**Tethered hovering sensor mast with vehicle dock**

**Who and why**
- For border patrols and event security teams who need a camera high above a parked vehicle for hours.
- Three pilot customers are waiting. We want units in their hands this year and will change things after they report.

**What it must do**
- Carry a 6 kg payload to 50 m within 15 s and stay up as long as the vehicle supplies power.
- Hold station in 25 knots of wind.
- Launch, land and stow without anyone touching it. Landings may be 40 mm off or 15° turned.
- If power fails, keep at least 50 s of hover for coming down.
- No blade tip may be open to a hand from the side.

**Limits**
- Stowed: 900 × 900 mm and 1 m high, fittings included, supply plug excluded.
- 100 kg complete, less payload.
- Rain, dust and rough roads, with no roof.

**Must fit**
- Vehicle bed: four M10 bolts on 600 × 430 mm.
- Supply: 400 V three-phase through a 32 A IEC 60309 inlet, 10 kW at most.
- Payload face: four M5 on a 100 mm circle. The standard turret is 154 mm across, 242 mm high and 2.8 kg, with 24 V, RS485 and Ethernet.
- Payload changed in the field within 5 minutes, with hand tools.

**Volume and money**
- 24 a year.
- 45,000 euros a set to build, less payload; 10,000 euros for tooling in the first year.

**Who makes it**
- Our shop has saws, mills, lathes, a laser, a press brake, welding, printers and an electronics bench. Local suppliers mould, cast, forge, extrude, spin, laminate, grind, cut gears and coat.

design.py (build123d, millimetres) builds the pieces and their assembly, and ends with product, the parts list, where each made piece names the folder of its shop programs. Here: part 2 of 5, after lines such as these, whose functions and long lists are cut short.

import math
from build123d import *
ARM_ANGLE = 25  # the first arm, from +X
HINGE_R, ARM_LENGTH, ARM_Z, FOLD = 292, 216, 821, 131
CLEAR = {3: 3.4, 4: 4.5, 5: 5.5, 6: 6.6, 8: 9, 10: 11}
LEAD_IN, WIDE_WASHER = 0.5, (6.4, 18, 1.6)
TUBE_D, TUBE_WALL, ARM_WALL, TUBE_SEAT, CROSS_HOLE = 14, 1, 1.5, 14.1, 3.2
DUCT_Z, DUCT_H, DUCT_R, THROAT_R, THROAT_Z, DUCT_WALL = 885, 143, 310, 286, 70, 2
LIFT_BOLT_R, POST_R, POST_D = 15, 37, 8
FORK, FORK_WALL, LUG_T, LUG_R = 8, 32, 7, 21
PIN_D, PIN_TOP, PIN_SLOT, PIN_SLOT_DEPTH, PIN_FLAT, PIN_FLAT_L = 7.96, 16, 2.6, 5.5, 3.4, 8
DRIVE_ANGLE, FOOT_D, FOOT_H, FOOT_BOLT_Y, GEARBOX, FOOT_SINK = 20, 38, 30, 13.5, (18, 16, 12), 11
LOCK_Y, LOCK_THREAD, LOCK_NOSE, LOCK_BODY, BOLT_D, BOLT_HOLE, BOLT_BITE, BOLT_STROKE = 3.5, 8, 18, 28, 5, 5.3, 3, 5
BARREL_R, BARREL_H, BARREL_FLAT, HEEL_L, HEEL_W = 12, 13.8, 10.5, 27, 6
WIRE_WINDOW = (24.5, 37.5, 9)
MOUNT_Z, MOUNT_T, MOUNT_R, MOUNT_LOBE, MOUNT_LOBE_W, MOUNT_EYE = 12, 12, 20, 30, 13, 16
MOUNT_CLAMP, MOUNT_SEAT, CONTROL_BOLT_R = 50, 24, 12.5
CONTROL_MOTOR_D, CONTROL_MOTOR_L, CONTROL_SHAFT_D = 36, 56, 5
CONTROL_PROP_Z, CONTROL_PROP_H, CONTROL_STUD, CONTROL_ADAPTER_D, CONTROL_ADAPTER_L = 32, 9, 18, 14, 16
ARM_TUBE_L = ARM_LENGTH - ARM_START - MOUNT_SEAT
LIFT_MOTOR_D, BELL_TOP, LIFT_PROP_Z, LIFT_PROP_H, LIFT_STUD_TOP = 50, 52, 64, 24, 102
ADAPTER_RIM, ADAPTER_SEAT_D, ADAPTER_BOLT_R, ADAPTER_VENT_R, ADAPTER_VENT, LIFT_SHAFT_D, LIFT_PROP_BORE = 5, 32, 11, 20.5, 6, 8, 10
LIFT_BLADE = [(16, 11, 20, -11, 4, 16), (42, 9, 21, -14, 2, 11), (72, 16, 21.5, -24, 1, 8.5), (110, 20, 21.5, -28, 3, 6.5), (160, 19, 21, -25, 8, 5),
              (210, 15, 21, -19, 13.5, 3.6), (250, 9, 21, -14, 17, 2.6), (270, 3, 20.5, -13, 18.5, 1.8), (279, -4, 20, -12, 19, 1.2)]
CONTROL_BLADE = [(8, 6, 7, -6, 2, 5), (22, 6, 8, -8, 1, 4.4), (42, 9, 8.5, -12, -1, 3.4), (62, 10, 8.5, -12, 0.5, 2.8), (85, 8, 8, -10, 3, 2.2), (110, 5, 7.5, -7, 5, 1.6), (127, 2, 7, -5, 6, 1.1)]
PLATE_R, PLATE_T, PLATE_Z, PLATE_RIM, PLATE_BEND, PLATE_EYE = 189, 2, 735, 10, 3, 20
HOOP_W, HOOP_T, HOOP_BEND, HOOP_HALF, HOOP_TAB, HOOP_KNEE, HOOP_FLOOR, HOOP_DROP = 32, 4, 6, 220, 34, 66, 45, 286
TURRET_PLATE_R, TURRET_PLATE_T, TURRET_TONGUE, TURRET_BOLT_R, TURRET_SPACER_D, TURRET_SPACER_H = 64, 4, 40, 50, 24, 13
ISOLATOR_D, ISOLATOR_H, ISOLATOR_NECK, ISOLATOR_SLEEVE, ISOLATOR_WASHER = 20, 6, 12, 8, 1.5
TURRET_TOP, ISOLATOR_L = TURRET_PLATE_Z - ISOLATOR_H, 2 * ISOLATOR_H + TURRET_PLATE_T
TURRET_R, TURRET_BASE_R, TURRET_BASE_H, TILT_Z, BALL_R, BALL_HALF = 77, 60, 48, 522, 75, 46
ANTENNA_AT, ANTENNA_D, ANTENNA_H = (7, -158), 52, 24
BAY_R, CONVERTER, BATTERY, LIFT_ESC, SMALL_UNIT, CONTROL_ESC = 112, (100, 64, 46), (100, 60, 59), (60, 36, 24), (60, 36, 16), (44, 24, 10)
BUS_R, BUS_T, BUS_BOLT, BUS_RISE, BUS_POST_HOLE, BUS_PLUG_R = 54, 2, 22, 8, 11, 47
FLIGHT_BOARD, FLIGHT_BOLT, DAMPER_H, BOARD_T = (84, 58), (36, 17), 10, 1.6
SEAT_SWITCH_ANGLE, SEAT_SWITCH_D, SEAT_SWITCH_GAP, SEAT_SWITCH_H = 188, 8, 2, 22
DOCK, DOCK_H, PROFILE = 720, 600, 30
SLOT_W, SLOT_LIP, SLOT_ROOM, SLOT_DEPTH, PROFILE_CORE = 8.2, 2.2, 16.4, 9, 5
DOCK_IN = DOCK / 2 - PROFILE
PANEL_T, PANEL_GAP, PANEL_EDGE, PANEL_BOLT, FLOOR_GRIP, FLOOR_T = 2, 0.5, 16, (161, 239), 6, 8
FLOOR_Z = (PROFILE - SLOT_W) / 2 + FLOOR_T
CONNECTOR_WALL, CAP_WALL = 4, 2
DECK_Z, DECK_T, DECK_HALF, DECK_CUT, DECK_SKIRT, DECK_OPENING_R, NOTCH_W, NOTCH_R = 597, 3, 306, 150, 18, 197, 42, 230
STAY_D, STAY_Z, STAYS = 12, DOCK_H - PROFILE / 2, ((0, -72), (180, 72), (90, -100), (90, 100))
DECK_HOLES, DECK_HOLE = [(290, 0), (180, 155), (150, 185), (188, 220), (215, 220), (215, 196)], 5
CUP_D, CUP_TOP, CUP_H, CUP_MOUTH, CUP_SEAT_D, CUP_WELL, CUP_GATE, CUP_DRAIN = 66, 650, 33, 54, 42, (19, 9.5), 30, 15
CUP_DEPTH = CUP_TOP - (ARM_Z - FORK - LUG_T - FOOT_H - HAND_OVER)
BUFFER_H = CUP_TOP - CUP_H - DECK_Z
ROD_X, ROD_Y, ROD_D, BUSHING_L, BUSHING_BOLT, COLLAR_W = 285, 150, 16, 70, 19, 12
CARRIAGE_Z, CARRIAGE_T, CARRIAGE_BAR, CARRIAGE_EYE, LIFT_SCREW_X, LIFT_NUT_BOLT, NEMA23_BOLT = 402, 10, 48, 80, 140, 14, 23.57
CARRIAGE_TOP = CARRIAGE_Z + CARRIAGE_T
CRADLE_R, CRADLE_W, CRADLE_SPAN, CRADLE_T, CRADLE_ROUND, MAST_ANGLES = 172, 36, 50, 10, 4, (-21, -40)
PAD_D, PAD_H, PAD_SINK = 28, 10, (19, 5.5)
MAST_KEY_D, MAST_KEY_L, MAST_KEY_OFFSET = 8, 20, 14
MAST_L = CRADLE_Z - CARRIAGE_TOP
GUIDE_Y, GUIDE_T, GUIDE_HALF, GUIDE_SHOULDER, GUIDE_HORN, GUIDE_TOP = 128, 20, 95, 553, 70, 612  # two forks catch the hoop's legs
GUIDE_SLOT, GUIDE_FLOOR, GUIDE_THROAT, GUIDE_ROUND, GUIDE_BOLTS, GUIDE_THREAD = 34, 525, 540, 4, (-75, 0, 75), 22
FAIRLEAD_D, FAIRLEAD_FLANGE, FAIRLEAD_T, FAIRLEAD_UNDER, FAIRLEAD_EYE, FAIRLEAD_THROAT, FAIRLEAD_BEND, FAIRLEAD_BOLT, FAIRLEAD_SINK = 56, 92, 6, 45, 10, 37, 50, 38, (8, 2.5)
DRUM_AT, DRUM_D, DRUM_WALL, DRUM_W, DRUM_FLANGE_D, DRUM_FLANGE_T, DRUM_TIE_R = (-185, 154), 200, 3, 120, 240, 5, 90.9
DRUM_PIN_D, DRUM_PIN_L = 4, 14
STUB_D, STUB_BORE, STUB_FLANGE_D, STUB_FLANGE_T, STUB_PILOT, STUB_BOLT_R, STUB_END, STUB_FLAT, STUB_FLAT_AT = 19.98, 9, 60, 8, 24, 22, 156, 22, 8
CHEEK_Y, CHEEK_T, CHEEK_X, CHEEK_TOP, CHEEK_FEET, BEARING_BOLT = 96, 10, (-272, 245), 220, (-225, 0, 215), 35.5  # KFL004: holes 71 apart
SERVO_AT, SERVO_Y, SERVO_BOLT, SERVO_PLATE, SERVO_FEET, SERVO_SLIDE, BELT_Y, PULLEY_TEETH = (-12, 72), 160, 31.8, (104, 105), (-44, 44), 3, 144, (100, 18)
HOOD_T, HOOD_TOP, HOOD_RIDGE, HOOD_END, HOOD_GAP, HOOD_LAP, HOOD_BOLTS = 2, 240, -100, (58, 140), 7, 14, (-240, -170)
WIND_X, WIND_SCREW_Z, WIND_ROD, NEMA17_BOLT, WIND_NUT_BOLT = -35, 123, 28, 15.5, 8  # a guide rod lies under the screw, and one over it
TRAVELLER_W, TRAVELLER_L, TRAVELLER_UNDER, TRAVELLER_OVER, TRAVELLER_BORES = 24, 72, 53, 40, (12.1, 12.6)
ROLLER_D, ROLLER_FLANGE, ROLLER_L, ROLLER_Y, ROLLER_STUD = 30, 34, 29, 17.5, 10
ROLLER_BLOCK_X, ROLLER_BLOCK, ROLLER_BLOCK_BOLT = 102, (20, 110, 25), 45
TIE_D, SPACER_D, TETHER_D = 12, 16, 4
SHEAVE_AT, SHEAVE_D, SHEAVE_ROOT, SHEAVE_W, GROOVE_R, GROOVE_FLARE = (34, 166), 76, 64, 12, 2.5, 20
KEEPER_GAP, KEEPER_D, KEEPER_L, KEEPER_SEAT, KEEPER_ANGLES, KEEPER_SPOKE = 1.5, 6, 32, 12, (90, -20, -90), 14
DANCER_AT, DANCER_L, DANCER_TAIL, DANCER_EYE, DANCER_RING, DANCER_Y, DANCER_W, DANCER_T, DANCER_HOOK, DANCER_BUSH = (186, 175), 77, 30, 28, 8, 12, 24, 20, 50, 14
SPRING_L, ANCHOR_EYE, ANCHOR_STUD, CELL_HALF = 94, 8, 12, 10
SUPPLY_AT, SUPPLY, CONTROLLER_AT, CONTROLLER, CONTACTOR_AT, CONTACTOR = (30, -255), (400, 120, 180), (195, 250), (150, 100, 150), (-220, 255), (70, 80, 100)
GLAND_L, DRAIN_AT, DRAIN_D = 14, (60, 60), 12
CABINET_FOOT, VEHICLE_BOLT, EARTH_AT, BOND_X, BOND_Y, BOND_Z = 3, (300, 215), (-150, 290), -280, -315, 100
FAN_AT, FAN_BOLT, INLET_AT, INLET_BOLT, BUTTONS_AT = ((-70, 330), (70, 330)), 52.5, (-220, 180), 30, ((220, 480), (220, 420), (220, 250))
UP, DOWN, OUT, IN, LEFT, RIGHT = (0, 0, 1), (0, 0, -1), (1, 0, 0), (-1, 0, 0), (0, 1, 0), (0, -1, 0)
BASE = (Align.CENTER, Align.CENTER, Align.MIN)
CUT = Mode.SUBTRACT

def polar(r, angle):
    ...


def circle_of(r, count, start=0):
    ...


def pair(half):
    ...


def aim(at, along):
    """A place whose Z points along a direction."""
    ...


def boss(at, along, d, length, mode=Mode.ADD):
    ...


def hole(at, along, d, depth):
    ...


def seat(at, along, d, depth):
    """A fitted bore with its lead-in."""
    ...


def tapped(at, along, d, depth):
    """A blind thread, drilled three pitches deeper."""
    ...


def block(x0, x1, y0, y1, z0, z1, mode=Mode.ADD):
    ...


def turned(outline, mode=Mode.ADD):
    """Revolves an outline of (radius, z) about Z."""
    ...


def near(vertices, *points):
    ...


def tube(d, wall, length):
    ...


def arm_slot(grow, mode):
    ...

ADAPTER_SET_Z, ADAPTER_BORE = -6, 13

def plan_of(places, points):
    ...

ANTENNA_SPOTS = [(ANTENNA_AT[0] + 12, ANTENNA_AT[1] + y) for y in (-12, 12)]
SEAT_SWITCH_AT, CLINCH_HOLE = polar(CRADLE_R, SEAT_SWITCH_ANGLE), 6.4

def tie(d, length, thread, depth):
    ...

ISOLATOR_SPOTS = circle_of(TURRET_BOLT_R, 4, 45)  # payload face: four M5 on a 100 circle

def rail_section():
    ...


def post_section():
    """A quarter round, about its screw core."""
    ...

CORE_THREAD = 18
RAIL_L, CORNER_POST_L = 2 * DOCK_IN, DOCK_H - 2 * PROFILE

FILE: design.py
def profile_bar(section, length):
    with BuildPart() as bar:
        extrude(section, length)
        hole((0, 0, 0), UP, 6, CORE_THREAD)
        hole((0, 0, length), DOWN, 6, CORE_THREAD)
    return bar.part


def make_rail():
    return profile_bar(rail_section(), RAIL_L)


def make_corner_post():
    return profile_bar(post_section(), CORNER_POST_L)


def make_mast():
    return profile_bar(rail_section(), MAST_L)


PANEL_X, PANEL_Z = RAIL_L / 2 - PANEL_EDGE, CORNER_POST_L / 2 - PANEL_EDGE
PANEL_HOLES = [(sx * x, sz * z) for x, z in ((PANEL_BOLT[0], PANEL_Z), (PANEL_X, PANEL_BOLT[1])) for sx in (-1, 1) for sz in (-1, 1)]


def panel_blank(earth_x):
    RectangleRounded(RAIL_L - 2 * PANEL_GAP, CORNER_POST_L - 2 * PANEL_GAP, 1)
    with Locations(PANEL_HOLES):
        Circle(CLEAR[4] / 2, mode=CUT)
    with Locations((earth_x, BOND_Z - DOCK_H / 2)):  # earth stud
        Circle(CLEAR[6] / 2, mode=CUT)


def make_side_panel():
    with BuildPart() as panel:
        with BuildSketch():
            panel_blank(BOND_X)
        extrude(amount=PANEL_T)
    return panel.part


def square_of(half):
    return [(half, half), (-half, half), (-half, -half), (half, -half)]


def make_rear_panel():
    with BuildPart() as panel:
        with BuildSketch():
            panel_blank(-BOND_X)
            with Locations([(x, z - DOCK_H / 2) for x, z in FAN_AT]):
                with Locations(square_of(FAN_BOLT)):
                    Circle(CLEAR[4] / 2, mode=CUT)
                for row in range(-4, 5):
                    with Locations((0, 11 * row)):
                        SlotOverall(round(2 * math.sqrt(56 ** 2 - (11 * abs(row) + 3) ** 2)), 6, mode=CUT)
            with Locations((INLET_AT[0], INLET_AT[1] - DOCK_H / 2)):
                Circle(28, mode=CUT)
                with Locations(square_of(INLET_BOLT)):
                    Circle(CLEAR[5] / 2, mode=CUT)
            with Locations([(x, z - DOCK_H / 2) for x, z in BUTTONS_AT]):
                Circle(11.15, mode=CUT)  # 22.3 for 22 mm panel devices
        extrude(amount=PANEL_T)
    return panel.part


def shifted(at, points):
    return [(at[0] + x, at[1] + y) for x, y in points]


ROD_SPOTS = [(ROD_X, ROD_Y), (-ROD_X, ROD_Y), (-ROD_X, -ROD_Y), (ROD_X, -ROD_Y)]
CHEEK_SPOTS = [(x, side * (CHEEK_Y + CHEEK_T / 2)) for side in (-1, 1) for x in CHEEK_FEET]
SERVO_SPOTS = [(SERVO_AT[0] + x, SERVO_Y + CHEEK_T / 2) for x in SERVO_FEET]
LIFT_MOTOR_SPOTS = shifted((LIFT_SCREW_X, ROD_Y), square_of(NEMA23_BOLT))
SPRING_START = (DANCER_AT[0] + DANCER_W / 2 + ANCHOR_EYE, DANCER_Y + DANCER_T / 2, DANCER_AT[1] - DANCER_HOOK)
CELL_AT = (SPRING_START[0] + SPRING_L + ANCHOR_EYE + CELL_HALF, SPRING_START[1])
CELL_BOLTS, SUPPLY_BOLTS, CONTROLLER_BOLTS, CONTACTOR_BOLTS = [(0, -17), (0, 17)], [(x, y) for x in (-210, 210) for y in (-40, 40)], [(-85, 0), (85, 0)], [(0, -50), (0, 50)]
CABINET_SPOTS = shifted(SUPPLY_AT, SUPPLY_BOLTS) + shifted(CONTROLLER_AT, CONTROLLER_BOLTS) + shifted(CONTACTOR_AT, CONTACTOR_BOLTS)
CELL_SPOTS, ROLLER_BLOCK_SPOTS = shifted(CELL_AT, CELL_BOLTS), [(ROLLER_BLOCK_X, side * ROLLER_BLOCK_BOLT) for side in (-1, 1)]
EARTH_SPOTS = [EARTH_AT, *plan_of([Rot(0, 0, 90 * k) for k in range(4)], [(BOND_X, BOND_Y)])]


def make_dock_floor():
    with BuildPart() as floor:
        with BuildSketch():
            Rectangle(RAIL_L + 2 * FLOOR_GRIP, RAIL_L - 1)  # it reaches into the rails' slots
            Rectangle(RAIL_L - 1, RAIL_L + 2 * FLOOR_GRIP)
            with Locations(ROD_SPOTS + CHEEK_SPOTS + SERVO_SPOTS):
                Circle(CLEAR[6] / 2, mode=CUT)
            with Locations(LIFT_MOTOR_SPOTS):
                Circle(2, mode=CUT)
            with Locations(CABINET_SPOTS + CELL_SPOTS + ROLLER_BLOCK_SPOTS + EARTH_SPOTS):
                Circle(3, mode=CUT)
            with Locations([(sx * DRAIN_AT[0], sy * DRAIN_AT[1]) for sx, sy in square_of(1)]):
                Circle(DRAIN_D / 2, mode=CUT)
            with Locations([(sx * VEHICLE_BOLT[0], sy * VEHICLE_BOLT[1]) for sx in (-1, 1) for sy in (-1, 1)]):
                Circle(CLEAR[10] / 2, mode=CUT)  # for M10 bolts and 11 mm spacers on the vehicle's bed
        extrude(amount=FLOOR_T)
    return floor.part


CUP_SPOTS = circle_of(HINGE_R, 4, ARM_ANGLE)
DECK_SIDES = [(45 * k, DECK_HALF if k % 2 == 0 else (2 * DECK_HALF - DECK_CUT) / math.sqrt(2)) for k in range(8)]  # direction and distance of each edge
DECK_RELIEF = 2
STAY_PLACES = [Rot(0, 0, angle) * Plane((DOCK_IN, along, STAY_Z), LEFT, IN).location for angle, along in STAYS]  # on the rails' inner slots
STAY_L = DOCK_IN - DECK_HALF


def deck_face():
    """The flat top, out to where the skirts start to bend."""
    bend = 2 * DECK_T
    half, cut = DECK_HALF - bend, DECK_CUT - bend * (2 - math.sqrt(2))
    with BuildSketch(mode=Mode.PRIVATE) as top:
        Rectangle(2 * half, 2 * half)
        chamfer(top.vertices(), cut)
        with BuildSketch(mode=CUT) as opening:
            Circle(DECK_OPENING_R)
            Rectangle(NOTCH_W, 2 * NOTCH_R)
            fillet(opening.vertices(), 5)
        with Locations(ROD_SPOTS + CUP_SPOTS):
            Circle(CLEAR[6] / 2, mode=CUT)
        with Locations({(sx * x, sy * y) for x, y in DECK_HOLES for sx in (-1, 1) for sy in (-1, 1)}):
            Circle(DECK_HOLE / 2, mode=CUT)
    return top.sketch


def skirt_width(angle):
    cut = DECK_CUT - 2 * DECK_T * (2 - math.sqrt(2))
    return (cut * math.sqrt(2) if angle % 90 else 2 * (DECK_HALF - 2 * DECK_T - cut)) - 2 * DECK_RELIEF


def make_deck():
    with BuildPart() as deck:
        extrude(deck_face(), -DECK_T)
        for angle, reach in DECK_SIDES:
            with BuildSketch(Plane.XZ.rotated((0, 0, angle))) as skirt:
                Polygon((reach - 3 * DECK_T, 0), (reach - 3 * DECK_T, -DECK_T), (reach - DECK_T, -DECK_T), (reach - DECK_T, -DECK_SKIRT), (reach, -DECK_SKIRT), (reach, 0), align=None)
                fillet(near(skirt.vertices(), (reach - DECK_T, -DECK_T)), DECK_T)
                fillet(near(skirt.vertices(), (reach, 0)), 2 * DECK_T)
            extrude(amount=skirt_width(angle) / 2, both=True)
        with Locations([Pos(0, 0, -DECK_Z) * stay for stay in STAY_PLACES]):
            hole((0, 0, STAY_L), UP, CLEAR[4], DECK_T)
    return deck.part


CUP_OUTSIDE = [(CUP_D / 2 - 3, -CUP_H), (CUP_D / 2, -CUP_H + 3), (CUP_D / 2, -1), (CUP_D / 2 - 1, 0)]
CUP_FLOOR = -CUP_DEPTH - CUP_WELL[1]
CUP_INSIDE = [(CUP_MOUTH / 2, 0), (CUP_SEAT_D / 2, -CUP_DEPTH + 3), (CUP_SEAT_D / 2, -CUP_DEPTH), (CUP_WELL[0] / 2, -CUP_DEPTH), (CUP_WELL[0] / 2, CUP_FLOOR), (CLEAR[6] / 2, CUP_FLOOR), (CLEAR[6] / 2, -CUP_H)]


def make_cup():
    with BuildPart() as cup:
        turned(CUP_OUTSIDE + CUP_INSIDE)
        block(0, CUP_D, -CUP_GATE / 2, CUP_GATE / 2, -9, 0, CUT)  # lowered under the arm
        for y in (-CUP_DRAIN, CUP_DRAIN):
            hole((0, y, -CUP_DEPTH), DOWN, 4, CUP_H)
    return cup.part


# ---- Launch lift
MAST_SPOTS = [polar(CRADLE_R, MAST_ANGLES[0]), polar(CRADLE_R, MAST_ANGLES[1] + 180)]
KEY_SPOTS = [(x, y + side * MAST_KEY_OFFSET) for (x, y), side in zip(MAST_SPOTS, (1, -1))]  # a pin in the mast's slot keeps it from turning
BUSHING_HOLES = circle_of(BUSHING_BOLT, 4, 45)
BUSHING_SPOTS = [at for rod in ROD_SPOTS for at in shifted(rod, BUSHING_HOLES)]
LIFT_NUT_SPOTS = [(LIFT_SCREW_X + side * LIFT_NUT_BOLT, ROD_Y) for side in (-1, 1)]
GUIDE_SPOTS = [(x, side * (GUIDE_Y + GUIDE_T / 2)) for side in (-1, 1) for x in GUIDE_BOLTS]
FAIRLEAD_SPOTS = circle_of(FAIRLEAD_BOLT, 4, 45)


def make_carriage():
    with BuildPart() as carriage:  # open to the left, where the drum stands
        with BuildSketch() as plan:
            with Locations((0, ROD_Y), (0, -ROD_Y)):
                Rectangle(2 * ROD_X + 60, CARRIAGE_BAR)
            with Locations((MAST_SPOTS[0][0], 0), (0, 0)):
                Rectangle(CARRIAGE_BAR, 2 * ROD_Y)
            Rectangle(CARRIAGE_EYE, CARRIAGE_EYE)
            with Locations((MAST_SPOTS[1][0], KEY_SPOTS[1][1] - MAST_KEY_D)):
                Rectangle(CARRIAGE_BAR, CARRIAGE_BAR, align=(Align.CENTER, Align.MIN))
            fillet(plan.vertices(), 7)
            Circle(FAIRLEAD_D / 2 + 0.25, mode=CUT)
            with Locations(ROD_SPOTS + [(LIFT_SCREW_X, ROD_Y)]):
                Circle(9, mode=CUT)
            with Locations(MAST_SPOTS + GUIDE_SPOTS):
                Circle(CLEAR[6] / 2, mode=CUT)
            with Locations(KEY_SPOTS):
                Circle(MAST_KEY_D / 2, mode=CUT)
            with Locations(BUSHING_SPOTS + LIFT_NUT_SPOTS + FAIRLEAD_SPOTS):
                Circle(2, mode=CUT)
        extrude(amount=CARRIAGE_T)
    return carriage.part


CRADLE_HOLES, CRADLE_ENDS = [polar(CRADLE_R, angle) for angle in MAST_ANGLES], [polar(CRADLE_R, side * CRADLE_SPAN) for side in (-1, 1)]
PAD_SPOTS = plan_of([Location(), Rot(0, 0, 180)], CRADLE_ENDS)


def cradle_blank():
    with BuildPart(mode=Mode.PRIVATE) as blank:
        with BuildSketch():
            with BuildLine(mode=Mode.PRIVATE):
                arc = CenterArc((0, 0), CRADLE_R, -CRADLE_SPAN, 2 * CRADLE_SPAN)
            SlotArc(arc, CRADLE_W)
            for d, spots in ((CLEAR[6], CRADLE_HOLES), (MAST_KEY_D, shifted((0, MAST_KEY_OFFSET), CRADLE_HOLES)), (6, CRADLE_ENDS)):
                with Locations(spots):
                    Circle(d / 2, mode=CUT)
        extrude(amount=CRADLE_T)
    return blank.part


def make_cradle():
    with BuildPart() as cradle:  # its edges are round, for a tether that leans on them
        add(cradle_blank())
        fillet([edge for face in cradle.faces().filter_by(Axis.Z) for edge in face.outer_wire().edges()], CRADLE_ROUND)
    return cradle.part


PAD_OUTSIDE = [(PAD_D / 2, 0), (PAD_D / 2, PAD_H - 3), (PAD_D / 2 - 3, PAD_H)]


def make_cradle_pad():
    with BuildPart() as pad:  # the payload plate slides on it until the guides have set the hoop straight
        turned([(CLEAR[6] / 2, 0), *PAD_OUTSIDE, (CLEAR[6] / 2, PAD_H)])
        hole((0, 0, PAD_H), DOWN, *PAD_SINK)
    return pad.part


GUIDE_SIDE = [(GUIDE_HALF, CARRIAGE_TOP), (GUIDE_HALF, GUIDE_SHOULDER), (GUIDE_HORN, GUIDE_TOP), (GUIDE_SLOT / 2, GUIDE_THROAT), (GUIDE_SLOT / 2, GUIDE_FLOOR)]


def make_landing_guide():
    with BuildPart() as guide:  # the two forks take the hoop from 50 mm aside and 20 degrees turned; drawn lying, heights along Y
        with BuildSketch() as side:
            Polygon(*GUIDE_SIDE, *[(-x, z) for x, z in GUIDE_SIDE[::-1]], align=None)
            for (x, z), radius in zip(GUIDE_SIDE[1:], (20, 6, 12, 5)):
                fillet(near(side.vertices(), (x, z), (-x, z)), radius)
        extrude(amount=GUIDE_T / 2, both=True)
        fillet([edge for face in guide.faces().filter_by(Axis.Z) for edge in face.edges() if edge.center().Y > CARRIAGE_TOP + 1], GUIDE_ROUND)
        for x in GUIDE_BOLTS:
            tapped((x, CARRIAGE_TOP, 0), LEFT, 6, GUIDE_THREAD)
    return guide.part


FAIRLEAD_CENTRE = (FAIRLEAD_EYE / 2 + FAIRLEAD_BEND, -FAIRLEAD_THROAT)  # of the bell's arc
FAIRLEAD_MOUTH = (FAIRLEAD_CENTRE[0] - math.sqrt(FAIRLEAD_BEND ** 2 - (FAIRLEAD_THROAT + FAIRLEAD_T) ** 2), FAIRLEAD_T)
FAIRLEAD_OUTSIDE = [(FAIRLEAD_FLANGE / 2, FAIRLEAD_T), (FAIRLEAD_FLANGE / 2, 0), (FAIRLEAD_D / 2, 0), (FAIRLEAD_D / 2, 1 - FAIRLEAD_UNDER), (FAIRLEAD_D / 2 - 1, -FAIRLEAD_UNDER)]


def make_fairlead():
    eye = FAIRLEAD_EYE / 2
    with BuildPart() as fairlead:  # a bell mouth that rides on the carriage, close under the swivel
        with BuildSketch(Plane.XZ):
            with BuildLine():
                Polyline(FAIRLEAD_MOUTH, *FAIRLEAD_OUTSIDE, (eye + 1, -FAIRLEAD_UNDER), (eye, 1 - FAIRLEAD_UNDER), (eye, -FAIRLEAD_THROAT))
                TangentArc((eye, -FAIRLEAD_THROAT), FAIRLEAD_MOUTH, tangent=(0, 1))
            make_face()
        revolve(axis=Axis.Z)
        for x, y in FAIRLEAD_SPOTS:
            hole((x, y, 0), UP, CLEAR[4], FAIRLEAD_T)
            hole((x, y, FAIRLEAD_T), DOWN, *FAIRLEAD_SINK)
    return fairlead.part


KEEPER_BARS = shifted(SHEAVE_AT, [polar(SHEAVE_D / 2 + KEEPER_GAP + TIE_D / 2, angle) for angle in (180, 270)])  # they keep a slack tether in the centre sheave
TIE_SPOTS = [(WIND_X, WIND_SCREW_Z - WIND_ROD), SHEAVE_AT, DANCER_AT, (DANCER_AT[0], DANCER_AT[1] + DANCER_TAIL), (WIND_X, WIND_SCREW_Z + WIND_ROD), *KEEPER_BARS]
BEARING_SPOTS = shifted(DRUM_AT, [(-BEARING_BOLT, 0), (BEARING_BOLT, 0)])
WIND_MOTOR_SPOTS = shifted((WIND_X, WIND_SCREW_Z), square_of(NEMA17_BOLT))
RING_STAY_AT = (DRUM_AT[0], DRUM_AT[1] - 48)
EDGE_THREAD = 14
CHEEK_TOP_THREADS = [(x, HOOD_TOP - HOOD_T) for x in HOOD_BOLTS]


def make_winch_cheek():
    with BuildPart() as cheek:
        with BuildSketch() as side:  # raised at the drum, where it closes the belt's hood
            (left, right), ridge = CHEEK_X, HOOD_TOP - HOOD_T
            Polygon((left, FLOOR_Z), (right, FLOOR_Z), (right, CHEEK_TOP), (HOOD_RIDGE + 30, CHEEK_TOP), (HOOD_RIDGE, ridge), (left, ridge), align=None)
            fillet(side.vertices(), 10)
            with Locations((110, 120)):
                RectangleRounded(110, 140, 20, mode=CUT)
            with Locations(DRUM_AT):
                Circle(15, mode=CUT)
            with Locations((WIND_X, WIND_SCREW_Z)):
                Circle(11.5, mode=CUT)
            for d, spots in ((CLEAR[6], TIE_SPOTS), (8, BEARING_SPOTS), (CLEAR[3], WIND_MOTOR_SPOTS), (6, [RING_STAY_AT])):
                with Locations(spots):
                    Circle(d / 2, mode=CUT)
        extrude(amount=CHEEK_T / 2, both=True)
        for x in CHEEK_FEET:
            tapped((x, FLOOR_Z, 0), LEFT, 6, EDGE_THREAD)
        for x, z in CHEEK_TOP_THREADS:
            tapped((x, z, 0), RIGHT, 6, EDGE_THREAD)
    return cheek.part


def make_servo_plate():
    with BuildPart() as plate:  # for an 80 mm servo flange (pilot 70, four M5 on a 90 circle), which slides to tension the belt
        with BuildSketch():
            with Locations((0, FLOOR_Z - SERVO_AT[1] + SERVO_PLATE[1] / 2)):
                RectangleRounded(*SERVO_PLATE, 3)
            SlotCenterToCenter(2 * SERVO_SLIDE, 70.4, mode=CUT)
            with Locations(square_of(SERVO_BOLT)):
                SlotCenterToCenter(2 * SERVO_SLIDE, CLEAR[5], mode=CUT)
        extrude(amount=CHEEK_T / 2, both=True)
        for x in SERVO_FEET:
            tapped((x, FLOOR_Z - SERVO_AT[1], 0), LEFT, 6, EDGE_THREAD)
    return plate.part


HOOD_FOOT = FLOOR_Z + 1
HOOD_CORNERS = [(HOOD_END[0], HOOD_FOOT), HOOD_END, (HOOD_RIDGE, HOOD_TOP), (CHEEK_X[0], HOOD_TOP), (CHEEK_X[0], HOOD_FOOT)]
HOOD_DEPTH = SERVO_Y + HOOD_T - CHEEK_Y - CHEEK_T  # the top wall lies on the cheek; the others stop short of its screw heads
HOOD_WALLS = [(Pos(*a) * Rot(0, 0, math.degrees(math.atan2(b[1] - a[1], b[0] - a[0]))), math.dist(a, b), HOOD_DEPTH + (HOOD_LAP if a[1] == b[1] else -HOOD_GAP))
              for a, b in zip(HOOD_CORNERS, HOOD_CORNERS[1:])]  # start and direction, length, depth
HOOD_RELIEF, HOOD_BOLT_DEPTH = 5, HOOD_DEPTH + CHEEK_T / 2


def hood_face():
    """The flat back, out to where the walls start to bend."""
    with BuildSketch(mode=Mode.PRIVATE) as back:
        Polygon(*HOOD_CORNERS, align=None)
        for start, length, depth in HOOD_WALLS:
            with Locations(start * Pos(length / 2, 0)):
                Rectangle(length + 4 * HOOD_T, 4 * HOOD_T, mode=CUT)
        with Locations((SERVO_AT[0], FLOOR_Z)):
            RectangleRounded(SERVO_PLATE[0] + 4, 2 * SERVO_PLATE[1] + 4, 4, mode=CUT)
    return back.sketch


def make_belt_hood():
    with BuildPart() as hood:
        extrude(hood_face(), HOOD_T)
        for start, length, depth in HOOD_WALLS:
            with BuildSketch(Plane(start * Pos(length / 2, 0) * Plane.YZ.location)) as wall:
                Polygon((0, 0), (3 * HOOD_T, 0), (3 * HOOD_T, HOOD_T), (HOOD_T, HOOD_T), (HOOD_T, depth), (0, depth), align=None)
                fillet(near(wall.vertices(), (HOOD_T, HOOD_T)), HOOD_T)
                fillet(near(wall.vertices(), (0, 0)), 2 * HOOD_T)
            extrude(amount=length / 2 - HOOD_RELIEF, both=True)
        for x in HOOD_BOLTS:
            hole((x, HOOD_TOP, HOOD_BOLT_DEPTH), RIGHT, CLEAR[6], HOOD_T)
    return hood.part


DRUM_PORT = 12


def make_drum_core():
    with BuildPart() as core:
        tube(DRUM_D, DRUM_WALL, DRUM_W)
        hole((DRUM_D / 2, 0, DRUM_PORT), IN, DRUM_PORT, 10)
        with PolarLocations(DRUM_D / 2, 4, 45):  # a pin into each tie drives the core
            hole((0, 0, DRUM_W / 2), IN, DRUM_PIN_D, 10)
    return core.part


DRUM_TIE_SPOTS, STUB_SPOTS = circle_of(DRUM_TIE_R, 4, 45), circle_of(STUB_BOLT_R, 4, 45)


def make_drum_flange():
    with BuildPart() as flange:
        with BuildSketch():
            Circle(DRUM_FLANGE_D / 2)
            Circle(STUB_PILOT / 2 + 0.1, mode=CUT)
            for d, spots in ((CLEAR[6], DRUM_TIE_SPOTS), (5, STUB_SPOTS), (44, circle_of(62, 4))):
                with Locations(spots):
                    Circle(d / 2, mode=CUT)
        extrude(amount=DRUM_FLANGE_T)
    return flange.part


DRUM_TIE = (12, DRUM_W, 6, EDGE_THREAD)


def make_drum_tie():
    with BuildPart() as bar:
        add(tie(*DRUM_TIE))
        hole((DRUM_TIE[0] / 2, 0, DRUM_W / 2), IN, DRUM_PIN_D, DRUM_TIE[0])
    return bar.part


STUB_FACE, STUB_SHOULDER = DRUM_W / 2 + DRUM_FLANGE_T, CHEEK_Y + CHEEK_T
STUB_OUTSIDE = [(STUB_PILOT / 2 - LEAD_IN, STUB_FACE - 4), (STUB_PILOT / 2, STUB_FACE - 4 + LEAD_IN), (STUB_PILOT / 2, STUB_FACE), (STUB_FLANGE_D / 2, STUB_FACE), (STUB_FLANGE_D / 2, STUB_FACE + STUB_FLANGE_T),
                (13, STUB_FACE + STUB_FLANGE_T), (13, STUB_SHOULDER), (STUB_D / 2, STUB_SHOULDER), (STUB_D / 2, STUB_END - 1), (STUB_D / 2 - 1, STUB_END)]


def make_stub_shaft():
    with BuildPart() as stub:  # from the drum's middle; hollow for the tether's tail
        turned([(STUB_BORE / 2, STUB_FACE - 4), *STUB_OUTSIDE, (STUB_BORE / 2, STUB_END)])
        for x, y in STUB_SPOTS:
            hole((x, y, STUB_FACE), UP, CLEAR[5], STUB_FLANGE_T)
        block(STUB_FLAT_AT, STUB_D, -10, 10, STUB_END - STUB_FLAT, STUB_END, CUT)
    return stub.part


TIE_BAR = (TIE_D, 2 * CHEEK_Y, 6, EDGE_THREAD)


def make_tie_bar():
    return tie(*TIE_BAR)


SPACER = (SPACER_D, 1.5, CHEEK_Y - 4)


def make_sheave_spacer():
    with BuildPart() as spacer:
        tube(*SPACER)
    return spacer.part


def make_traveller():
    half = TRAVELLER_L / 2
    with BuildPart() as traveller:  # about the lead screw; two rollers under it lay the tether on the drum
        block(-TRAVELLER_W / 2, TRAVELLER_W / 2, -TRAVELLER_UNDER, TRAVELLER_OVER, -half, half)
        seat((0, 0, half), DOWN, 10.5, TRAVELLER_L)
        for side, bore in zip((-1, 1), TRAVELLER_BORES):  # the lower rod guides, the upper one keeps it from turning
            seat((0, side * WIND_ROD, half), DOWN, bore, TRAVELLER_L)
            tapped((0, side * WIND_NUT_BOLT, half), DOWN, 3, 10)
            tapped((0, -TRAVELLER_UNDER, side * ROLLER_Y), LEFT, 6, ROLLER_STUD + 2)
    return traveller.part


def make_roller_block():
    width, length, height = ROLLER_BLOCK
    with BuildPart() as stand:  # its two rollers lead the tether straight into the dancer's sheave
        Box(width, length, height, align=BASE)
        for side in (-1, 1):
            hole((0, side * ROLLER_BLOCK_BOLT, 0), UP, CLEAR[6], height)
            tapped((0, side * ROLLER_Y, height), DOWN, 6, ROLLER_STUD + 2)
    return stand.part


SHEAVE_SEAT_R, SHEAVE_LIP_R = 13.96, 13.7  # for a 6001 bearing: 0.08 tight, behind a lip that it snaps past
SHEAVE_BORE = [(14.3, SHEAVE_W / 2), (SHEAVE_LIP_R, 5.2), (SHEAVE_LIP_R, 4.7), (SHEAVE_SEAT_R, 4), (SHEAVE_SEAT_R, -4), (12.5, -4), (12.5, -SHEAVE_W / 2)]


def make_sheave():
    with BuildPart() as sheave:
        turned([(SHEAVE_D / 2, -SHEAVE_W / 2), (SHEAVE_D / 2, SHEAVE_W / 2), *SHEAVE_BORE])
        apex = SHEAVE_ROOT / 2 + GROOVE_R - GROOVE_R / math.sin(math.radians(GROOVE_FLARE))
        with BuildSketch(Plane.XZ) as groove:
            Polygon(*shifted((apex, 0), [(0, 0), polar(15, -GROOVE_FLARE), polar(15, GROOVE_FLARE)]), align=None)
            fillet(near(groove.vertices(), (apex, 0)), GROOVE_R)
        revolve(axis=Axis.Z, mode=CUT)
    return sheave.part


KEEPER_R = SHEAVE_D / 2 + KEEPER_GAP + KEEPER_D / 2
KEEPER_SPOTS = shifted((0, -DANCER_L), [polar(KEEPER_R, angle) for angle in KEEPER_ANGLES])


def make_dancer_arm():
    with BuildPart() as arm:  # about its pivot; the tail's eye lies round a tie bar and limits the swing; three pins keep the tether in its sheave
        with BuildSketch() as plan:
            with Locations((0, (DANCER_TAIL + KEEPER_SPOTS[2][1]) / 2)):
                SlotCenterToCenter(DANCER_TAIL - KEEPER_SPOTS[2][1], DANCER_W, rotation=90)
            with Locations((0, DANCER_TAIL)):
                Circle(DANCER_EYE / 2 + DANCER_RING)
            with Locations(Pos(0, -DANCER_L) * Rot(0, 0, KEEPER_ANGLES[1]) * Pos(KEEPER_R / 2, 0)):
                SlotCenterToCenter(KEEPER_R, KEEPER_SPOKE)
            fillet([v for v in plan.vertices() if v.Y > KEEPER_SPOTS[2][1] + 1 and abs(abs(v.X) - DANCER_W / 2) < 0.01], 7)
            with Locations((0, DANCER_TAIL)):
                Circle(DANCER_EYE / 2, mode=CUT)
        extrude(amount=DANCER_T)
        seat((0, 0, DANCER_T), DOWN, DANCER_BUSH, DANCER_T)
        hole((0, -DANCER_L, 0), UP, 6, DANCER_T)
        for x, y in KEEPER_SPOTS:
            seat((x, y, DANCER_T), DOWN, KEEPER_D, DANCER_T)
        tapped((DANCER_W / 2, -DANCER_HOOK, DANCER_T / 2), IN, 6, ANCHOR_STUD + 2)
    return arm.part


AXLE_OUTSIDE = [(8, -DANCER_Y), (8, -4), (6, -4), (6, 3.3), (5.5, 3.8)]


def make_dancer_axle():
    with BuildPart() as axle:  # from the sheave's middle
        turned([(CLEAR[6] / 2, -DANCER_Y), *AXLE_OUTSIDE, (CLEAR[6] / 2, AXLE_OUTSIDE[-1][1])])
    return axle.part


SPRING = (28, 4)


def make_dancer_spring():
    with BuildPart() as spring:
        tube(*SPRING, SPRING_L)
    return spring.part


# ---- Standard parts
CAP_HEAD, BUTTON_HEAD = {3: 5.5, 4: 7, 5: 8.5, 6: 10, 8: 13}, {3: (5.7, 1.65), 4: (7.6, 2.2), 5: (9.5, 2.75), 6: (10.5, 3.3)}
KEY, NUT = {3: 2, 4: 2.5, 5: 3, 6: 4, 8: 6}, {3: (5.5, 4), 4: (7, 5), 5: (8, 6.2), 6: (10, 7), 8: (13, 9.2)}


def hexagon(across, z0, z1, mode=Mode.ADD):
    with BuildSketch(Plane.XY.offset(z0), mode=Mode.PRIVATE) as flats:
        RegularPolygon(across / 2, 6, major_radius=False)
    extrude(flats.sketch, z1 - z0, mode=mode)


def shank(d, length):
    return [(0, -length), (0.39 * d, -length), (d / 2, -length + 0.11 * d), (d / 2, 0)]


def cap_screw(d, length):
    r = CAP_HEAD[d] / 2
    with BuildPart() as screw:
        turned([*shank(d, length), (r, 0), (r, 0.9 * d), (0.9 * r, d), (0, d)])
        hexagon(KEY[d] * 1.2, 0.45 * d, d, CUT)
    return screw.part


def button_screw(d, length):
    r, high = BUTTON_HEAD[d][0] / 2, BUTTON_HEAD[d][1]
    with BuildPart() as screw:
        turned([*shank(d, length), (r, 0), (r, 0.15 * high), (0.9 * r, 0.4 * high), (0.5 * r, high), (0, high)])
        hexagon(KEY[d], 0.3 * high, high, CUT)
    return screw.part


def tapping_screw(*size):
    with BuildPart() as screw:
        turned([(0, -9.5), (0.3, -9.5), (1.45, -7.2), (1.45, 0), (2.75, 0), (2.75, 1.4), (1.8, 2.4), (0, 2.4)])
    return screw.part


def set_screw(d, length):
    with BuildPart() as screw:
        turned([*shank(d, length), (0, 0)])
        hexagon(d / 2, -0.39 * length, 0, CUT)
    return screw.part


def lock_nut(d):
    across, high = NUT[d]
    with BuildPart() as nut:
        hexagon(across, 0, 0.72 * high)
        turned([(0, 0), (0.47 * across, 0), (0.47 * across, 0.75 * high), (0.4 * across, high), (0, high)])
        hole((0, 0, 0), UP, d, high)
    return nut.part


def make_dome_nut():
    with BuildPart() as nut:
        hexagon(10, 0, 4.8)
        boss((0, 0, 0), UP, 9.5, 7.25)
        with Locations((0, 0, 7.25)):
            Sphere(4.74)
        hole((0, 0, 0), UP, 6, 8)
    return nut.part


def standard(name):
    """A screw or nut by its standard and size."""
    norm, size = name.split()
    model = {"ISO4762": cap_screw, "ISO7380": button_screw, "ISO4026": set_screw, "ISO10511": lock_nut, "TAPPING": tapping_screw}[norm]
    return model(*(float(number) for number in size.lstrip("M").split("x")))


def ring(bore, outside, width):
    with BuildPart() as plain:
        tube(outside, (outside - bore) / 2, width)
    return plain.part


def make_rivet_nut():
    with BuildPart() as nut:
        turned([(2, 1), (4.5, 1), (4.5, 0), (3, 0), (3, -DUCT_WALL - 0.6), (3.8, -DUCT_WALL - 1), (3, -DUCT_WALL - 2), (3, -9), (2, -9)])
    return nut.part


def flanged_bush(bore, outside, flange, length):
    with BuildPart() as bush:
        turned([(bore / 2 + 0.01, 1), (flange / 2, 1), (flange / 2, 0), (outside / 2 + 0.02, 0), (outside / 2 + 0.02, 0.5 - length), (outside / 2 - 0.4, -length), (bore / 2 + 0.01, -length)])
    return bush.part


def make_clinch_nut():
    with BuildPart() as nut:
        turned([(2.5, 2), (4.35, 2), (4.35, 0), (CLINCH_HOLE / 2, 0), (CLINCH_HOLE / 2, -0.9), (2.5, -0.9)])
    return nut.part


DAMPER, BUFFER = (7, DAMPER_H, 3, 4), (25, BUFFER_H, 6, 8)  # across, high, thread and its depth


def bobbin_end(d, high, thread, depth):
    """The steel plate and nut that are bonded into each end of a rubber mount."""
    with BuildPart() as end:
        turned([(thread / 2, 0), (d / 2, 0), (d / 2, 0.1 * high), (0.8 * thread, 0.1 * high), (0.8 * thread, depth), (thread / 2, depth)])
    return end.part


def bobbin(d, high, thread, depth):
    with BuildPart() as mount:
        turned([(0, 0.1 * high), (d / 2, 0.1 * high), (0.44 * d, high / 2), (d / 2, 0.9 * high), (0, 0.9 * high)])
        hole((0, 0, 0), UP, 1.6 * thread, depth)
        hole((0, 0, high), DOWN, 1.6 * thread, depth)
    return mount.part


def make_isolator():
    bore, neck = ISOLATOR_SLEEVE / 2, ISOLATOR_NECK / 2 + 0.1
    with BuildPart() as half:  # one lies on each side of the turret plate, pressed by a through bolt
        turned([(bore, ISOLATOR_H), (ISOLATOR_D / 2, ISOLATOR_H), (ISOLATOR_D / 2, 0), (neck, 0), (neck, 0.2 - TURRET_PLATE_T / 2), (bore, 0.2 - TURRET_PLATE_T / 2)])
    return half.part


def make_seat_switch():
    with BuildPart() as switch:  # from the plate's top; it senses the cradle
        boss((0, 0, SEAT_SWITCH_GAP - PAD_H - PLATE_T), UP, SEAT_SWITCH_D, SEAT_SWITCH_H + PAD_H + PLATE_T - SEAT_SWITCH_GAP)
        hexagon(13, 0, 4)
    return switch.part


def make_standoff():
    with BuildPart() as standoff:
        hexagon(5.5, 0, BUS_RISE)
        hole((0, 0, 0), UP, 3, BUS_RISE)
    return standoff.part


# ---- Bought units of the aircraft
def blade_section(radius, lead_y, lead_z, trail_y, trail_z, thickness, hand):
    lead, trail = Vector(radius, hand * lead_y, lead_z), Vector(radius, hand * trail_y, trail_z)
    chord = trail - lead
    up = Vector(0, hand * chord.Z, -hand * chord.Y).normalized()
    foil = [(1, 0.04), (0.7, 0.42), (0.35, 0.66), (0.1, 0.48), (0, 0), (0.1, -0.3), (0.35, -0.34), (0.7, -0.2), (1, -0.04)]
    points = [lead + chord * along + up * (thickness * high) for along, high in foil]
    return Face(Wire([Edge.make_spline(points, parameters=list(range(len(points)))), Edge.make_line(points[-1], points[0])]))

def propeller(rows, hand, high, waist, reach, bore):
    """Three blades on a three-cornered hub; hand is 1 for one that turns anticlockwise seen from above."""
    with BuildPart(mode=Mode.PRIVATE) as blade:
        loft([blade_section(*row, hand) for row in rows])
    with BuildPart() as prop:
        with BuildSketch():
            with BuildLine():
                for angle in (0, 120, 240):
                    Line(polar(reach, angle - 6), polar(reach, angle + 6))
                    ThreePointArc(polar(reach, angle + 6), polar(waist, angle + 60), polar(reach, angle + 114))
            make_face()
        extrude(amount=high)
        with PolarLocations(0, 3):
            add(blade.part)
        hole((0, 0, 0), UP, bore, high)
    return prop.part


def make_lift_propeller(hand):
    return propeller(LIFT_BLADE, hand, LIFT_PROP_H, 20, 44, LIFT_PROP_BORE)


def make_control_propeller(hand):
    return propeller(CONTROL_BLADE, hand, CONTROL_PROP_H, 11, 19, 6.05)


def make_lift_stator():
    with BuildPart() as stator:  # base, bearing tube and twelve wound teeth, 41 across and 30 high
        turned([(8, 0), (23, 0), (24, 1), (24, 7), (11, 7), (11, 44), (8, 44), (8, 39), (6, 39), (6, 7), (8, 7)])
        with PolarLocations(0, 12):
            block(10, 20, -1.2, 1.2, 13, 43)
            block(12, 18.5, -2.9, 2.9, 10, 46)
            block(19.2, 20.2, -3.8, 3.8, 13, 43)
        for x, y in circle_of(LIFT_BOLT_R, 4, 45):
            hole((x, y, 0), UP, 4, 7)
        for x, y in circle_of(17, 4):
            hole((x, y, 0), UP, 7, 7)
    return stator.part


def make_lift_bell():
    with BuildPart() as bell:  # can, fourteen magnets and shaft with its circlip
        turned([(0, 0.3), (5, 0.3), (5, 1.9), (3.99, 1.9), (3.99, 44.1), (5.5, 44.1), (5.5, 47), (23, 47), (23, 8), (LIFT_MOTOR_D / 2, 8), (LIFT_MOTOR_D / 2, BELL_TOP), (3.99, BELL_TOP), (3.99, BELL_TOP + 4), (0, BELL_TOP + 4)])
        with PolarLocations(0, 14):
            block(21, 23.2, -3.6, 3.6, 13, 43)
        for x, y in circle_of(ADAPTER_BOLT_R, 4):
            hole((x, y, 47), UP, 3, 5)
        for x, y in circle_of(ADAPTER_VENT_R - 1, 8, 22.5):
            hole((x, y, 47), UP, ADAPTER_VENT, 5)
    return bell.part


def make_control_motor():
    r, low = CONTROL_MOTOR_D / 2, -CONTROL_MOTOR_L
    with BuildPart() as can:  # from its face: four M3 on a 25 circle; the stator lines the can
        turned([(5.5, 0), (r - 1, 0), (r, -1), (r, low + 1), (r - 1, low), (0, low), (0, low + 1), (5.5, low + 1), (5.5, low + 6), (8.5, low + 6), (8.5, -7), (5.5, -7)])
        for x, y in circle_of(CONTROL_BOLT_R, 4, 45):
            hole((x, y, 0), DOWN, 3, 6)
    return can.part


def make_control_rotor():
    r, low, top = CONTROL_SHAFT_D / 2 - 0.01, -CONTROL_MOTOR_L, CONTROL_PROP_Z - CONTROL_ADAPTER_L + ADAPTER_BORE - MOUNT_Z
    with BuildPart() as rotor:
        turned([(0, low + 2), (r, low + 2), (r, low + 6.1), (3.5, low + 6.1), (3.5, low + 10), (8, low + 10), (8, -10), (3.5, -10), (3.5, -5.1), (r, -5.1), (r, top), (0, top)])
        block(2, 3, -3, 3, top - 8, top, CUT)
    return rotor.part


def make_fold_gearmotor():
    length, width, height = GEARBOX
    with BuildPart() as motor:
        block(-length / 2, length / 2, -width / 2, width / 2, -height, 0)
        boss((-length / 2, 0, -height / 2), IN, 11.6, 26)
        hole((0, 0, 0), DOWN, 4.04, height - 1)
        hole((0, 0, -3), DOWN, 12, 5)
    return motor.part


def make_fold_output():
    with BuildPart() as output:  # worm wheel and shaft with two flats
        turned([(0, -10.9), (2, -10.9), (2, -7.9), (5.7, -7.9), (5.7, -3.1), (2, -3.1), (2, 5), (0, 5)])
        for side in (-1, 1):
            block(-3, 3, side * (PIN_SLOT / 2 - 0.02), side * 3, 0, 5, CUT)
    return output.part


def make_arm_lock():
    with BuildPart() as lock:  # from its shoulder
        hexagon(13, 0, 5)
        boss((0, 0, 0), UP, 13, LOCK_BODY)
        boss((0, 0, 0), DOWN, LOCK_THREAD, LOCK_NOSE)
        hole((0, 0, -LOCK_NOSE), UP, BOLT_D + 0.04, LOCK_NOSE + 4)
        hole((0, 0, 4), UP, 9.1, 8 + BOLT_STROKE)
    return lock.part


def make_lock_bolt():
    tip = BARREL_FLAT - BOLT_BITE - FORK_WALL
    with BuildPart() as bolt:
        turned([(0, tip), (BOLT_D / 2 - LEAD_IN, tip), (BOLT_D / 2, tip + LEAD_IN), (BOLT_D / 2, 4), (4.5, 4), (4.5, 12), (0, 12)])
    return bolt.part


def case(size, bolts, thread, depth, fins=0):
    """A bought box that stands on z = 0, with tapped holes in its base and cooling fins on top."""
    length, width, height = size
    with BuildPart() as box:
        with BuildSketch():
            RectangleRounded(length, width, 2)
        extrude(amount=height)
        if fins:
            with GridLocations(0, width / (fins + 0.5), 1, fins):
                block(-length / 2, length / 2, -0.3 * width / fins, 0.3 * width / fins, 0.6 * height, height, CUT)
        for x, y in bolts:
            hole((x, y, 0), UP, thread, depth)
    return box.part


# Glands, all in the sides: the way each faces, its place along that side, its height, its cable
SUPPLY_GLANDS = {"mains": (IN, 0, 40, 12), "800 V": (IN, 18, 95, 5)}
CONTACTOR_GLANDS = {"mains": (OUT, -15, 75, 12), "supply": (IN, 0, 40, 12), "controller": (OUT, 10, 40, 7), "stop": (OUT, 22, 80, 5)}
CONTROLLER_GLANDS = {"mains": (IN, 20, 115, 7), "servo": (IN, -20, 70, 8), "brake": (IN, 20, 70, 6), "lift": (RIGHT, 0, 45, 6), "wind": (RIGHT, 62, 25, 5), "fibre": (RIGHT, 62, 45, 3), "load cell": (OUT, -25, 35, 3),
                     "fan 1": (LEFT, -60, 130, 3), "fan 2": (LEFT, -42, 130, 3), "stop": (OUT, 18, 130, 4), "launch": (OUT, -18, 130, 4), "data": (OUT, 38, 130, 6)}


def gland_place(size, along, aside, z):
    return aim((along[0] * size[0] / 2, aside, z) if along[0] else (aside, along[1] * size[1] / 2, z), along)


def cabinet(size, bolts, glands, fins=0):
    """A sealed box on a foot plate that is screwed down from above, with a gland for each cable."""
    with BuildPart() as box:
        add(case(size, [], 0, 0, fins))
        with BuildSketch():
            RectangleRounded(*[max(size[axis], 2 * max(at[axis] for at in bolts) + 16) for axis in (0, 1)], 2)
            with Locations(bolts):
                Circle(CLEAR[6] / 2, mode=CUT)
        extrude(amount=CABINET_FOOT)
        for along, aside, z, d in glands.values():
            with Locations(gland_place(size, along, aside, z)):
                hexagon(d + 8, 0, GLAND_L - 4)
                boss((0, 0, 0), UP, d + 5, GLAND_L)
    return box.part


def make_battery():
    with BuildPart() as battery:
        Box(*BATTERY, align=BASE)
        fillet(battery.edges().filter_by(Axis.X), 3)
    return battery.part


def make_antenna():
    with BuildPart() as antenna:
        Cylinder(ANTENNA_D / 2, ANTENNA_H, align=BASE)
        fillet(antenna.edges().sort_by(Axis.Z)[-1], 4)
        for x, y in ANTENNA_SPOTS:
            hole((x - ANTENNA_AT[0], y - ANTENNA_AT[1], 0), UP, 3, 8)
    return antenna.part


SWIVEL_L, SWIVEL_THREAD, SWIVEL_TOP = 38, 12, 18


def make_swivel():
    with BuildPart() as swivel:  # the tether's potted end; its tail leaves the stud above the nut
        turned([(0, -SWIVEL_L), (4, -SWIVEL_L), (8, -20), (8, -4), (10, -4), (10, 0), (6, 0), (6, SWIVEL_THREAD), (5, SWIVEL_THREAD), (5, SWIVEL_TOP), (0, SWIVEL_TOP)])
    return swivel.part


def thin_nut(d, across, high):
    with BuildPart() as nut:
        hexagon(across, 0, high)
        hole((0, 0, 0), UP, d, high)
    return nut.part


YOKE_TOP = TURRET_TOP - TURRET_BASE_H - 1 - TILT_Z


def make_turret_base():
    with BuildPart() as base:  # from its top face; it holds the pan drive and the slip ring
        turned([(0, 0), (TURRET_BASE_R, 0), (TURRET_BASE_R, -TURRET_BASE_H + 3), (TURRET_BASE_R - 3, -TURRET_BASE_H), (25.02, -TURRET_BASE_H), (25.02, -TURRET_BASE_H + 10), (32, -TURRET_BASE_H + 10), (32, -TURRET_BASE_H + 24), (0, -TURRET_BASE_H + 24)])
        for x, y in ISOLATOR_SPOTS:
            hole((x, y, 0), DOWN, 5, 10)
    return base.part


def make_turret_yoke():
    with BuildPart() as yoke:  # about the crossing of pan and tilt; one cheek holds the tilt drive
        with BuildSketch(Plane.XZ):
            with BuildLine():
                Polyline((TURRET_R, 0), (TURRET_R, YOKE_TOP - 14), (TURRET_BASE_R, YOKE_TOP), (25, YOKE_TOP), (25, YOKE_TOP + 11.1), (31, YOKE_TOP + 11.1), (31, YOKE_TOP + 24.9), (0, YOKE_TOP + 24.9), (0, -TURRET_R))
                RadiusArc((0, -TURRET_R), (TURRET_R, 0), -TURRET_R)
            make_face()
        revolve(axis=Axis.Z)
        hole((0, -BALL_HALF - 1, 0), LEFT, 2 * TURRET_R + 2, 2 * BALL_HALF + 2)
        hole((0, -BALL_HALF - 14.1, 0), LEFT, 30.04, 2 * BALL_HALF + 28.2)
    return yoke.part


LENSES = [(-18, 8, 40), (22, 8, 30), (10, -26, 12)]  # thermal camera, day camera, laser pointer: across, up, diameter
BALL_FACE = 60


def make_turret_ball():
    with BuildPart() as ball:
        Sphere(BALL_R, rotation=(90, 0, 0))
        block(-BALL_R, BALL_FACE, -BALL_HALF, BALL_HALF, -BALL_R, BALL_R, Mode.INTERSECT)
        boss((0, -BALL_HALF - 14, 0), LEFT, 30, 2 * BALL_HALF + 28)
        for y, z, d in LENSES:
            hole((BALL_FACE, y, z), IN, d, 5)
    return ball.part


def disc(d, length):
    with BuildPart() as plain:
        Cylinder(d / 2, length, align=BASE)
    return plain.part


# ---- Bought units of the dock
def make_corner_connector():
    r, wall, mid = PROFILE - CAP_WALL - 0.1, CONNECTOR_WALL, PROFILE / 2
    with BuildPart() as connector:  # from the frame's inner corner, at the post's end
        Cylinder(r, PROFILE - CAP_WALL, arc_size=90, align=(None, None, Align.MIN))
        block(wall, r, wall, r, wall, PROFILE, CUT)
        block(0, 8, 0, 8, 0, PROFILE - CAP_WALL)
        hole((4, 4, PROFILE - CAP_WALL), DOWN, 4, 10)
        for at, along in (((0, mid, mid), OUT), ((mid, 0, mid), LEFT), ((mid, mid, 0), UP)):
            hole(at, along, CLEAR[6], wall)
    return connector.part


def make_corner_cap():
    with BuildPart() as cap:
        Cylinder(PROFILE, PROFILE, arc_size=90, align=(None, None, Align.MIN))
        hole((0, 0, 0), UP, 2 * (PROFILE - CAP_WALL), PROFILE - CAP_WALL)
        boss((4, 4, PROFILE - CAP_WALL), DOWN, 4.06, 8)
    return cap.part


def hammer_head():
    """Under z = 0, in a slot that runs along X; it goes in turned by a quarter."""
    boss((0, 0, 0), DOWN, 8, SLOT_LIP)
    block(-4, 4, -6, 6, -SLOT_LIP - 2.6, -SLOT_LIP)


PANEL_BLOCK_FACE = PROFILE / 2 - PANEL_T


def make_panel_block():
    with BuildPart() as holder:
        block(-11, 11, -PANEL_BLOCK_FACE, 7, 0, PANEL_EDGE + 6)
        hammer_head()
        hole((0, -PANEL_BLOCK_FACE, PANEL_EDGE), LEFT, 4, 12)
    return holder.part


def make_slot_nut():
    with BuildPart() as nut:
        hammer_head()
        hole((0, 0, 0), DOWN, 4, SLOT_DEPTH)
    return nut.part


def make_lid_catch():
    with BuildPart() as catch:
        with BuildSketch():
            SlotOverall(34, 14)
            Circle(CLEAR[4] / 2, mode=CUT)
        extrude(amount=3)
        for x, y in pair(10):
            boss((x, y, 0), UP, 10, 16)
            with Locations((0.7 * x, y, 11)):
                Sphere(3)
    return catch.part


def lead_bush(d, length):
    with BuildPart() as bush:
        turned([(d / 2 - 0.8, -length - 2), (d / 2 - 0.2, -length - 2), (d / 2 + 0.4, -length), (d / 2, -length), (d / 2, 0), (d / 2 + 1, 0), (d / 2 + 1, 1), (d / 2 - 0.8, 1)])
    return bush.part


def make_grommet():
    length, width = WIRE_WINDOW[1] - WIRE_WINDOW[0], WIRE_WINDOW[2]
    with BuildPart() as grommet:
        for grow, amount, mode in ((1, 1, Mode.ADD), (0.1, -1.8, Mode.ADD), (-0.8, 1, CUT), (-0.8, -1.8, CUT)):
            with BuildSketch():
                RectangleRounded(length + 2 * grow, width + 2 * grow, 3.5 + grow)
            extrude(amount=amount, mode=mode)
    return grommet.part


def make_arm_grommet():
    with BuildPart(mode=Mode.PRIVATE) as flange:
        tube(TUBE_D + 2, 1, ARM_TUBE_L)
        arm_slot(1, Mode.INTERSECT)
    with BuildPart() as grommet:  # as it lies on the arm
        tube(TUBE_D + 1, ARM_WALL + 1, ARM_TUBE_L)
        arm_slot(0.1, Mode.INTERSECT)
        add(flange.part)
        arm_slot(-0.8, CUT)
    return grommet.part


def end_bush(bore, length):
    r = bore / 2
    with BuildPart() as bush:
        turned([(r - 0.8, length), (r + 0.02, length), (r + 0.02, 0), (r + 1.4, 0), (r + 1.4, -1), (r - 0.3, -1), (r - 0.8, -0.5)])
    return bush.part


def loop(big, small, span, thickness, width):
    """A band round two circles, the small one at span along X."""
    wrap = math.degrees(math.acos((big - small) / span))
    with BuildPart() as band:
        for grow, mode in ((thickness, Mode.ADD), (0.02, CUT)):
            with BuildSketch():
                with BuildLine():
                    first = CenterArc((0, 0), big + grow, wrap, 360 - 2 * wrap)
                    second = CenterArc((span, 0), small + grow, -wrap, 2 * wrap)
                    Line(first @ 1, second @ 0)
                    Line(second @ 1, first @ 0)
                make_face()
            extrude(amount=width / 2, both=True, mode=mode)
    return band.part


STRUT_LEADS, MOTOR_LEADS = (-4, -10.7), (8.2, -8.2)  # where tied leads lie, from their tube's axis
MOTOR_LEAD_TIES = (-56, -106, -156)


def cable_tie(bundle_r, leads_at):
    return loop(TUBE_D / 2, bundle_r, math.hypot(*leads_at), 1, 3.6)


HOOP_LEAD = (HOOP_T + TETHER_D) / 2 + 0.2  # the tether's tail lies this far inside the hoop's centre line, where nothing strikes it


def make_hoop_tie():
    half = [(1, -HOOP_LEAD - 2.1), (HOOP_W / 2, -HOOP_T / 2), (HOOP_W / 2, HOOP_T / 2)]
    with BuildPart() as band:
        for grow, mode in ((1, Mode.ADD), (0.02, CUT)):
            with BuildSketch():
                Polygon(*half, *[(-x, y) for x, y in half[::-1]], align=None)
                offset(amount=grow, kind=Kind.INTERSECTION)
            extrude(amount=1.8, both=True, mode=mode)
    return band.part


def make_spring_anchor():
    with BuildPart() as anchor:
        boss((0, 0, 0), DOWN, 6, ANCHOR_STUD)
        hexagon(11, 0, 3)
        boss((0, 0, 0), UP, 10, ANCHOR_EYE + 6)
        hole((0, -6, ANCHOR_EYE), LEFT, 5, 12)
    return anchor.part
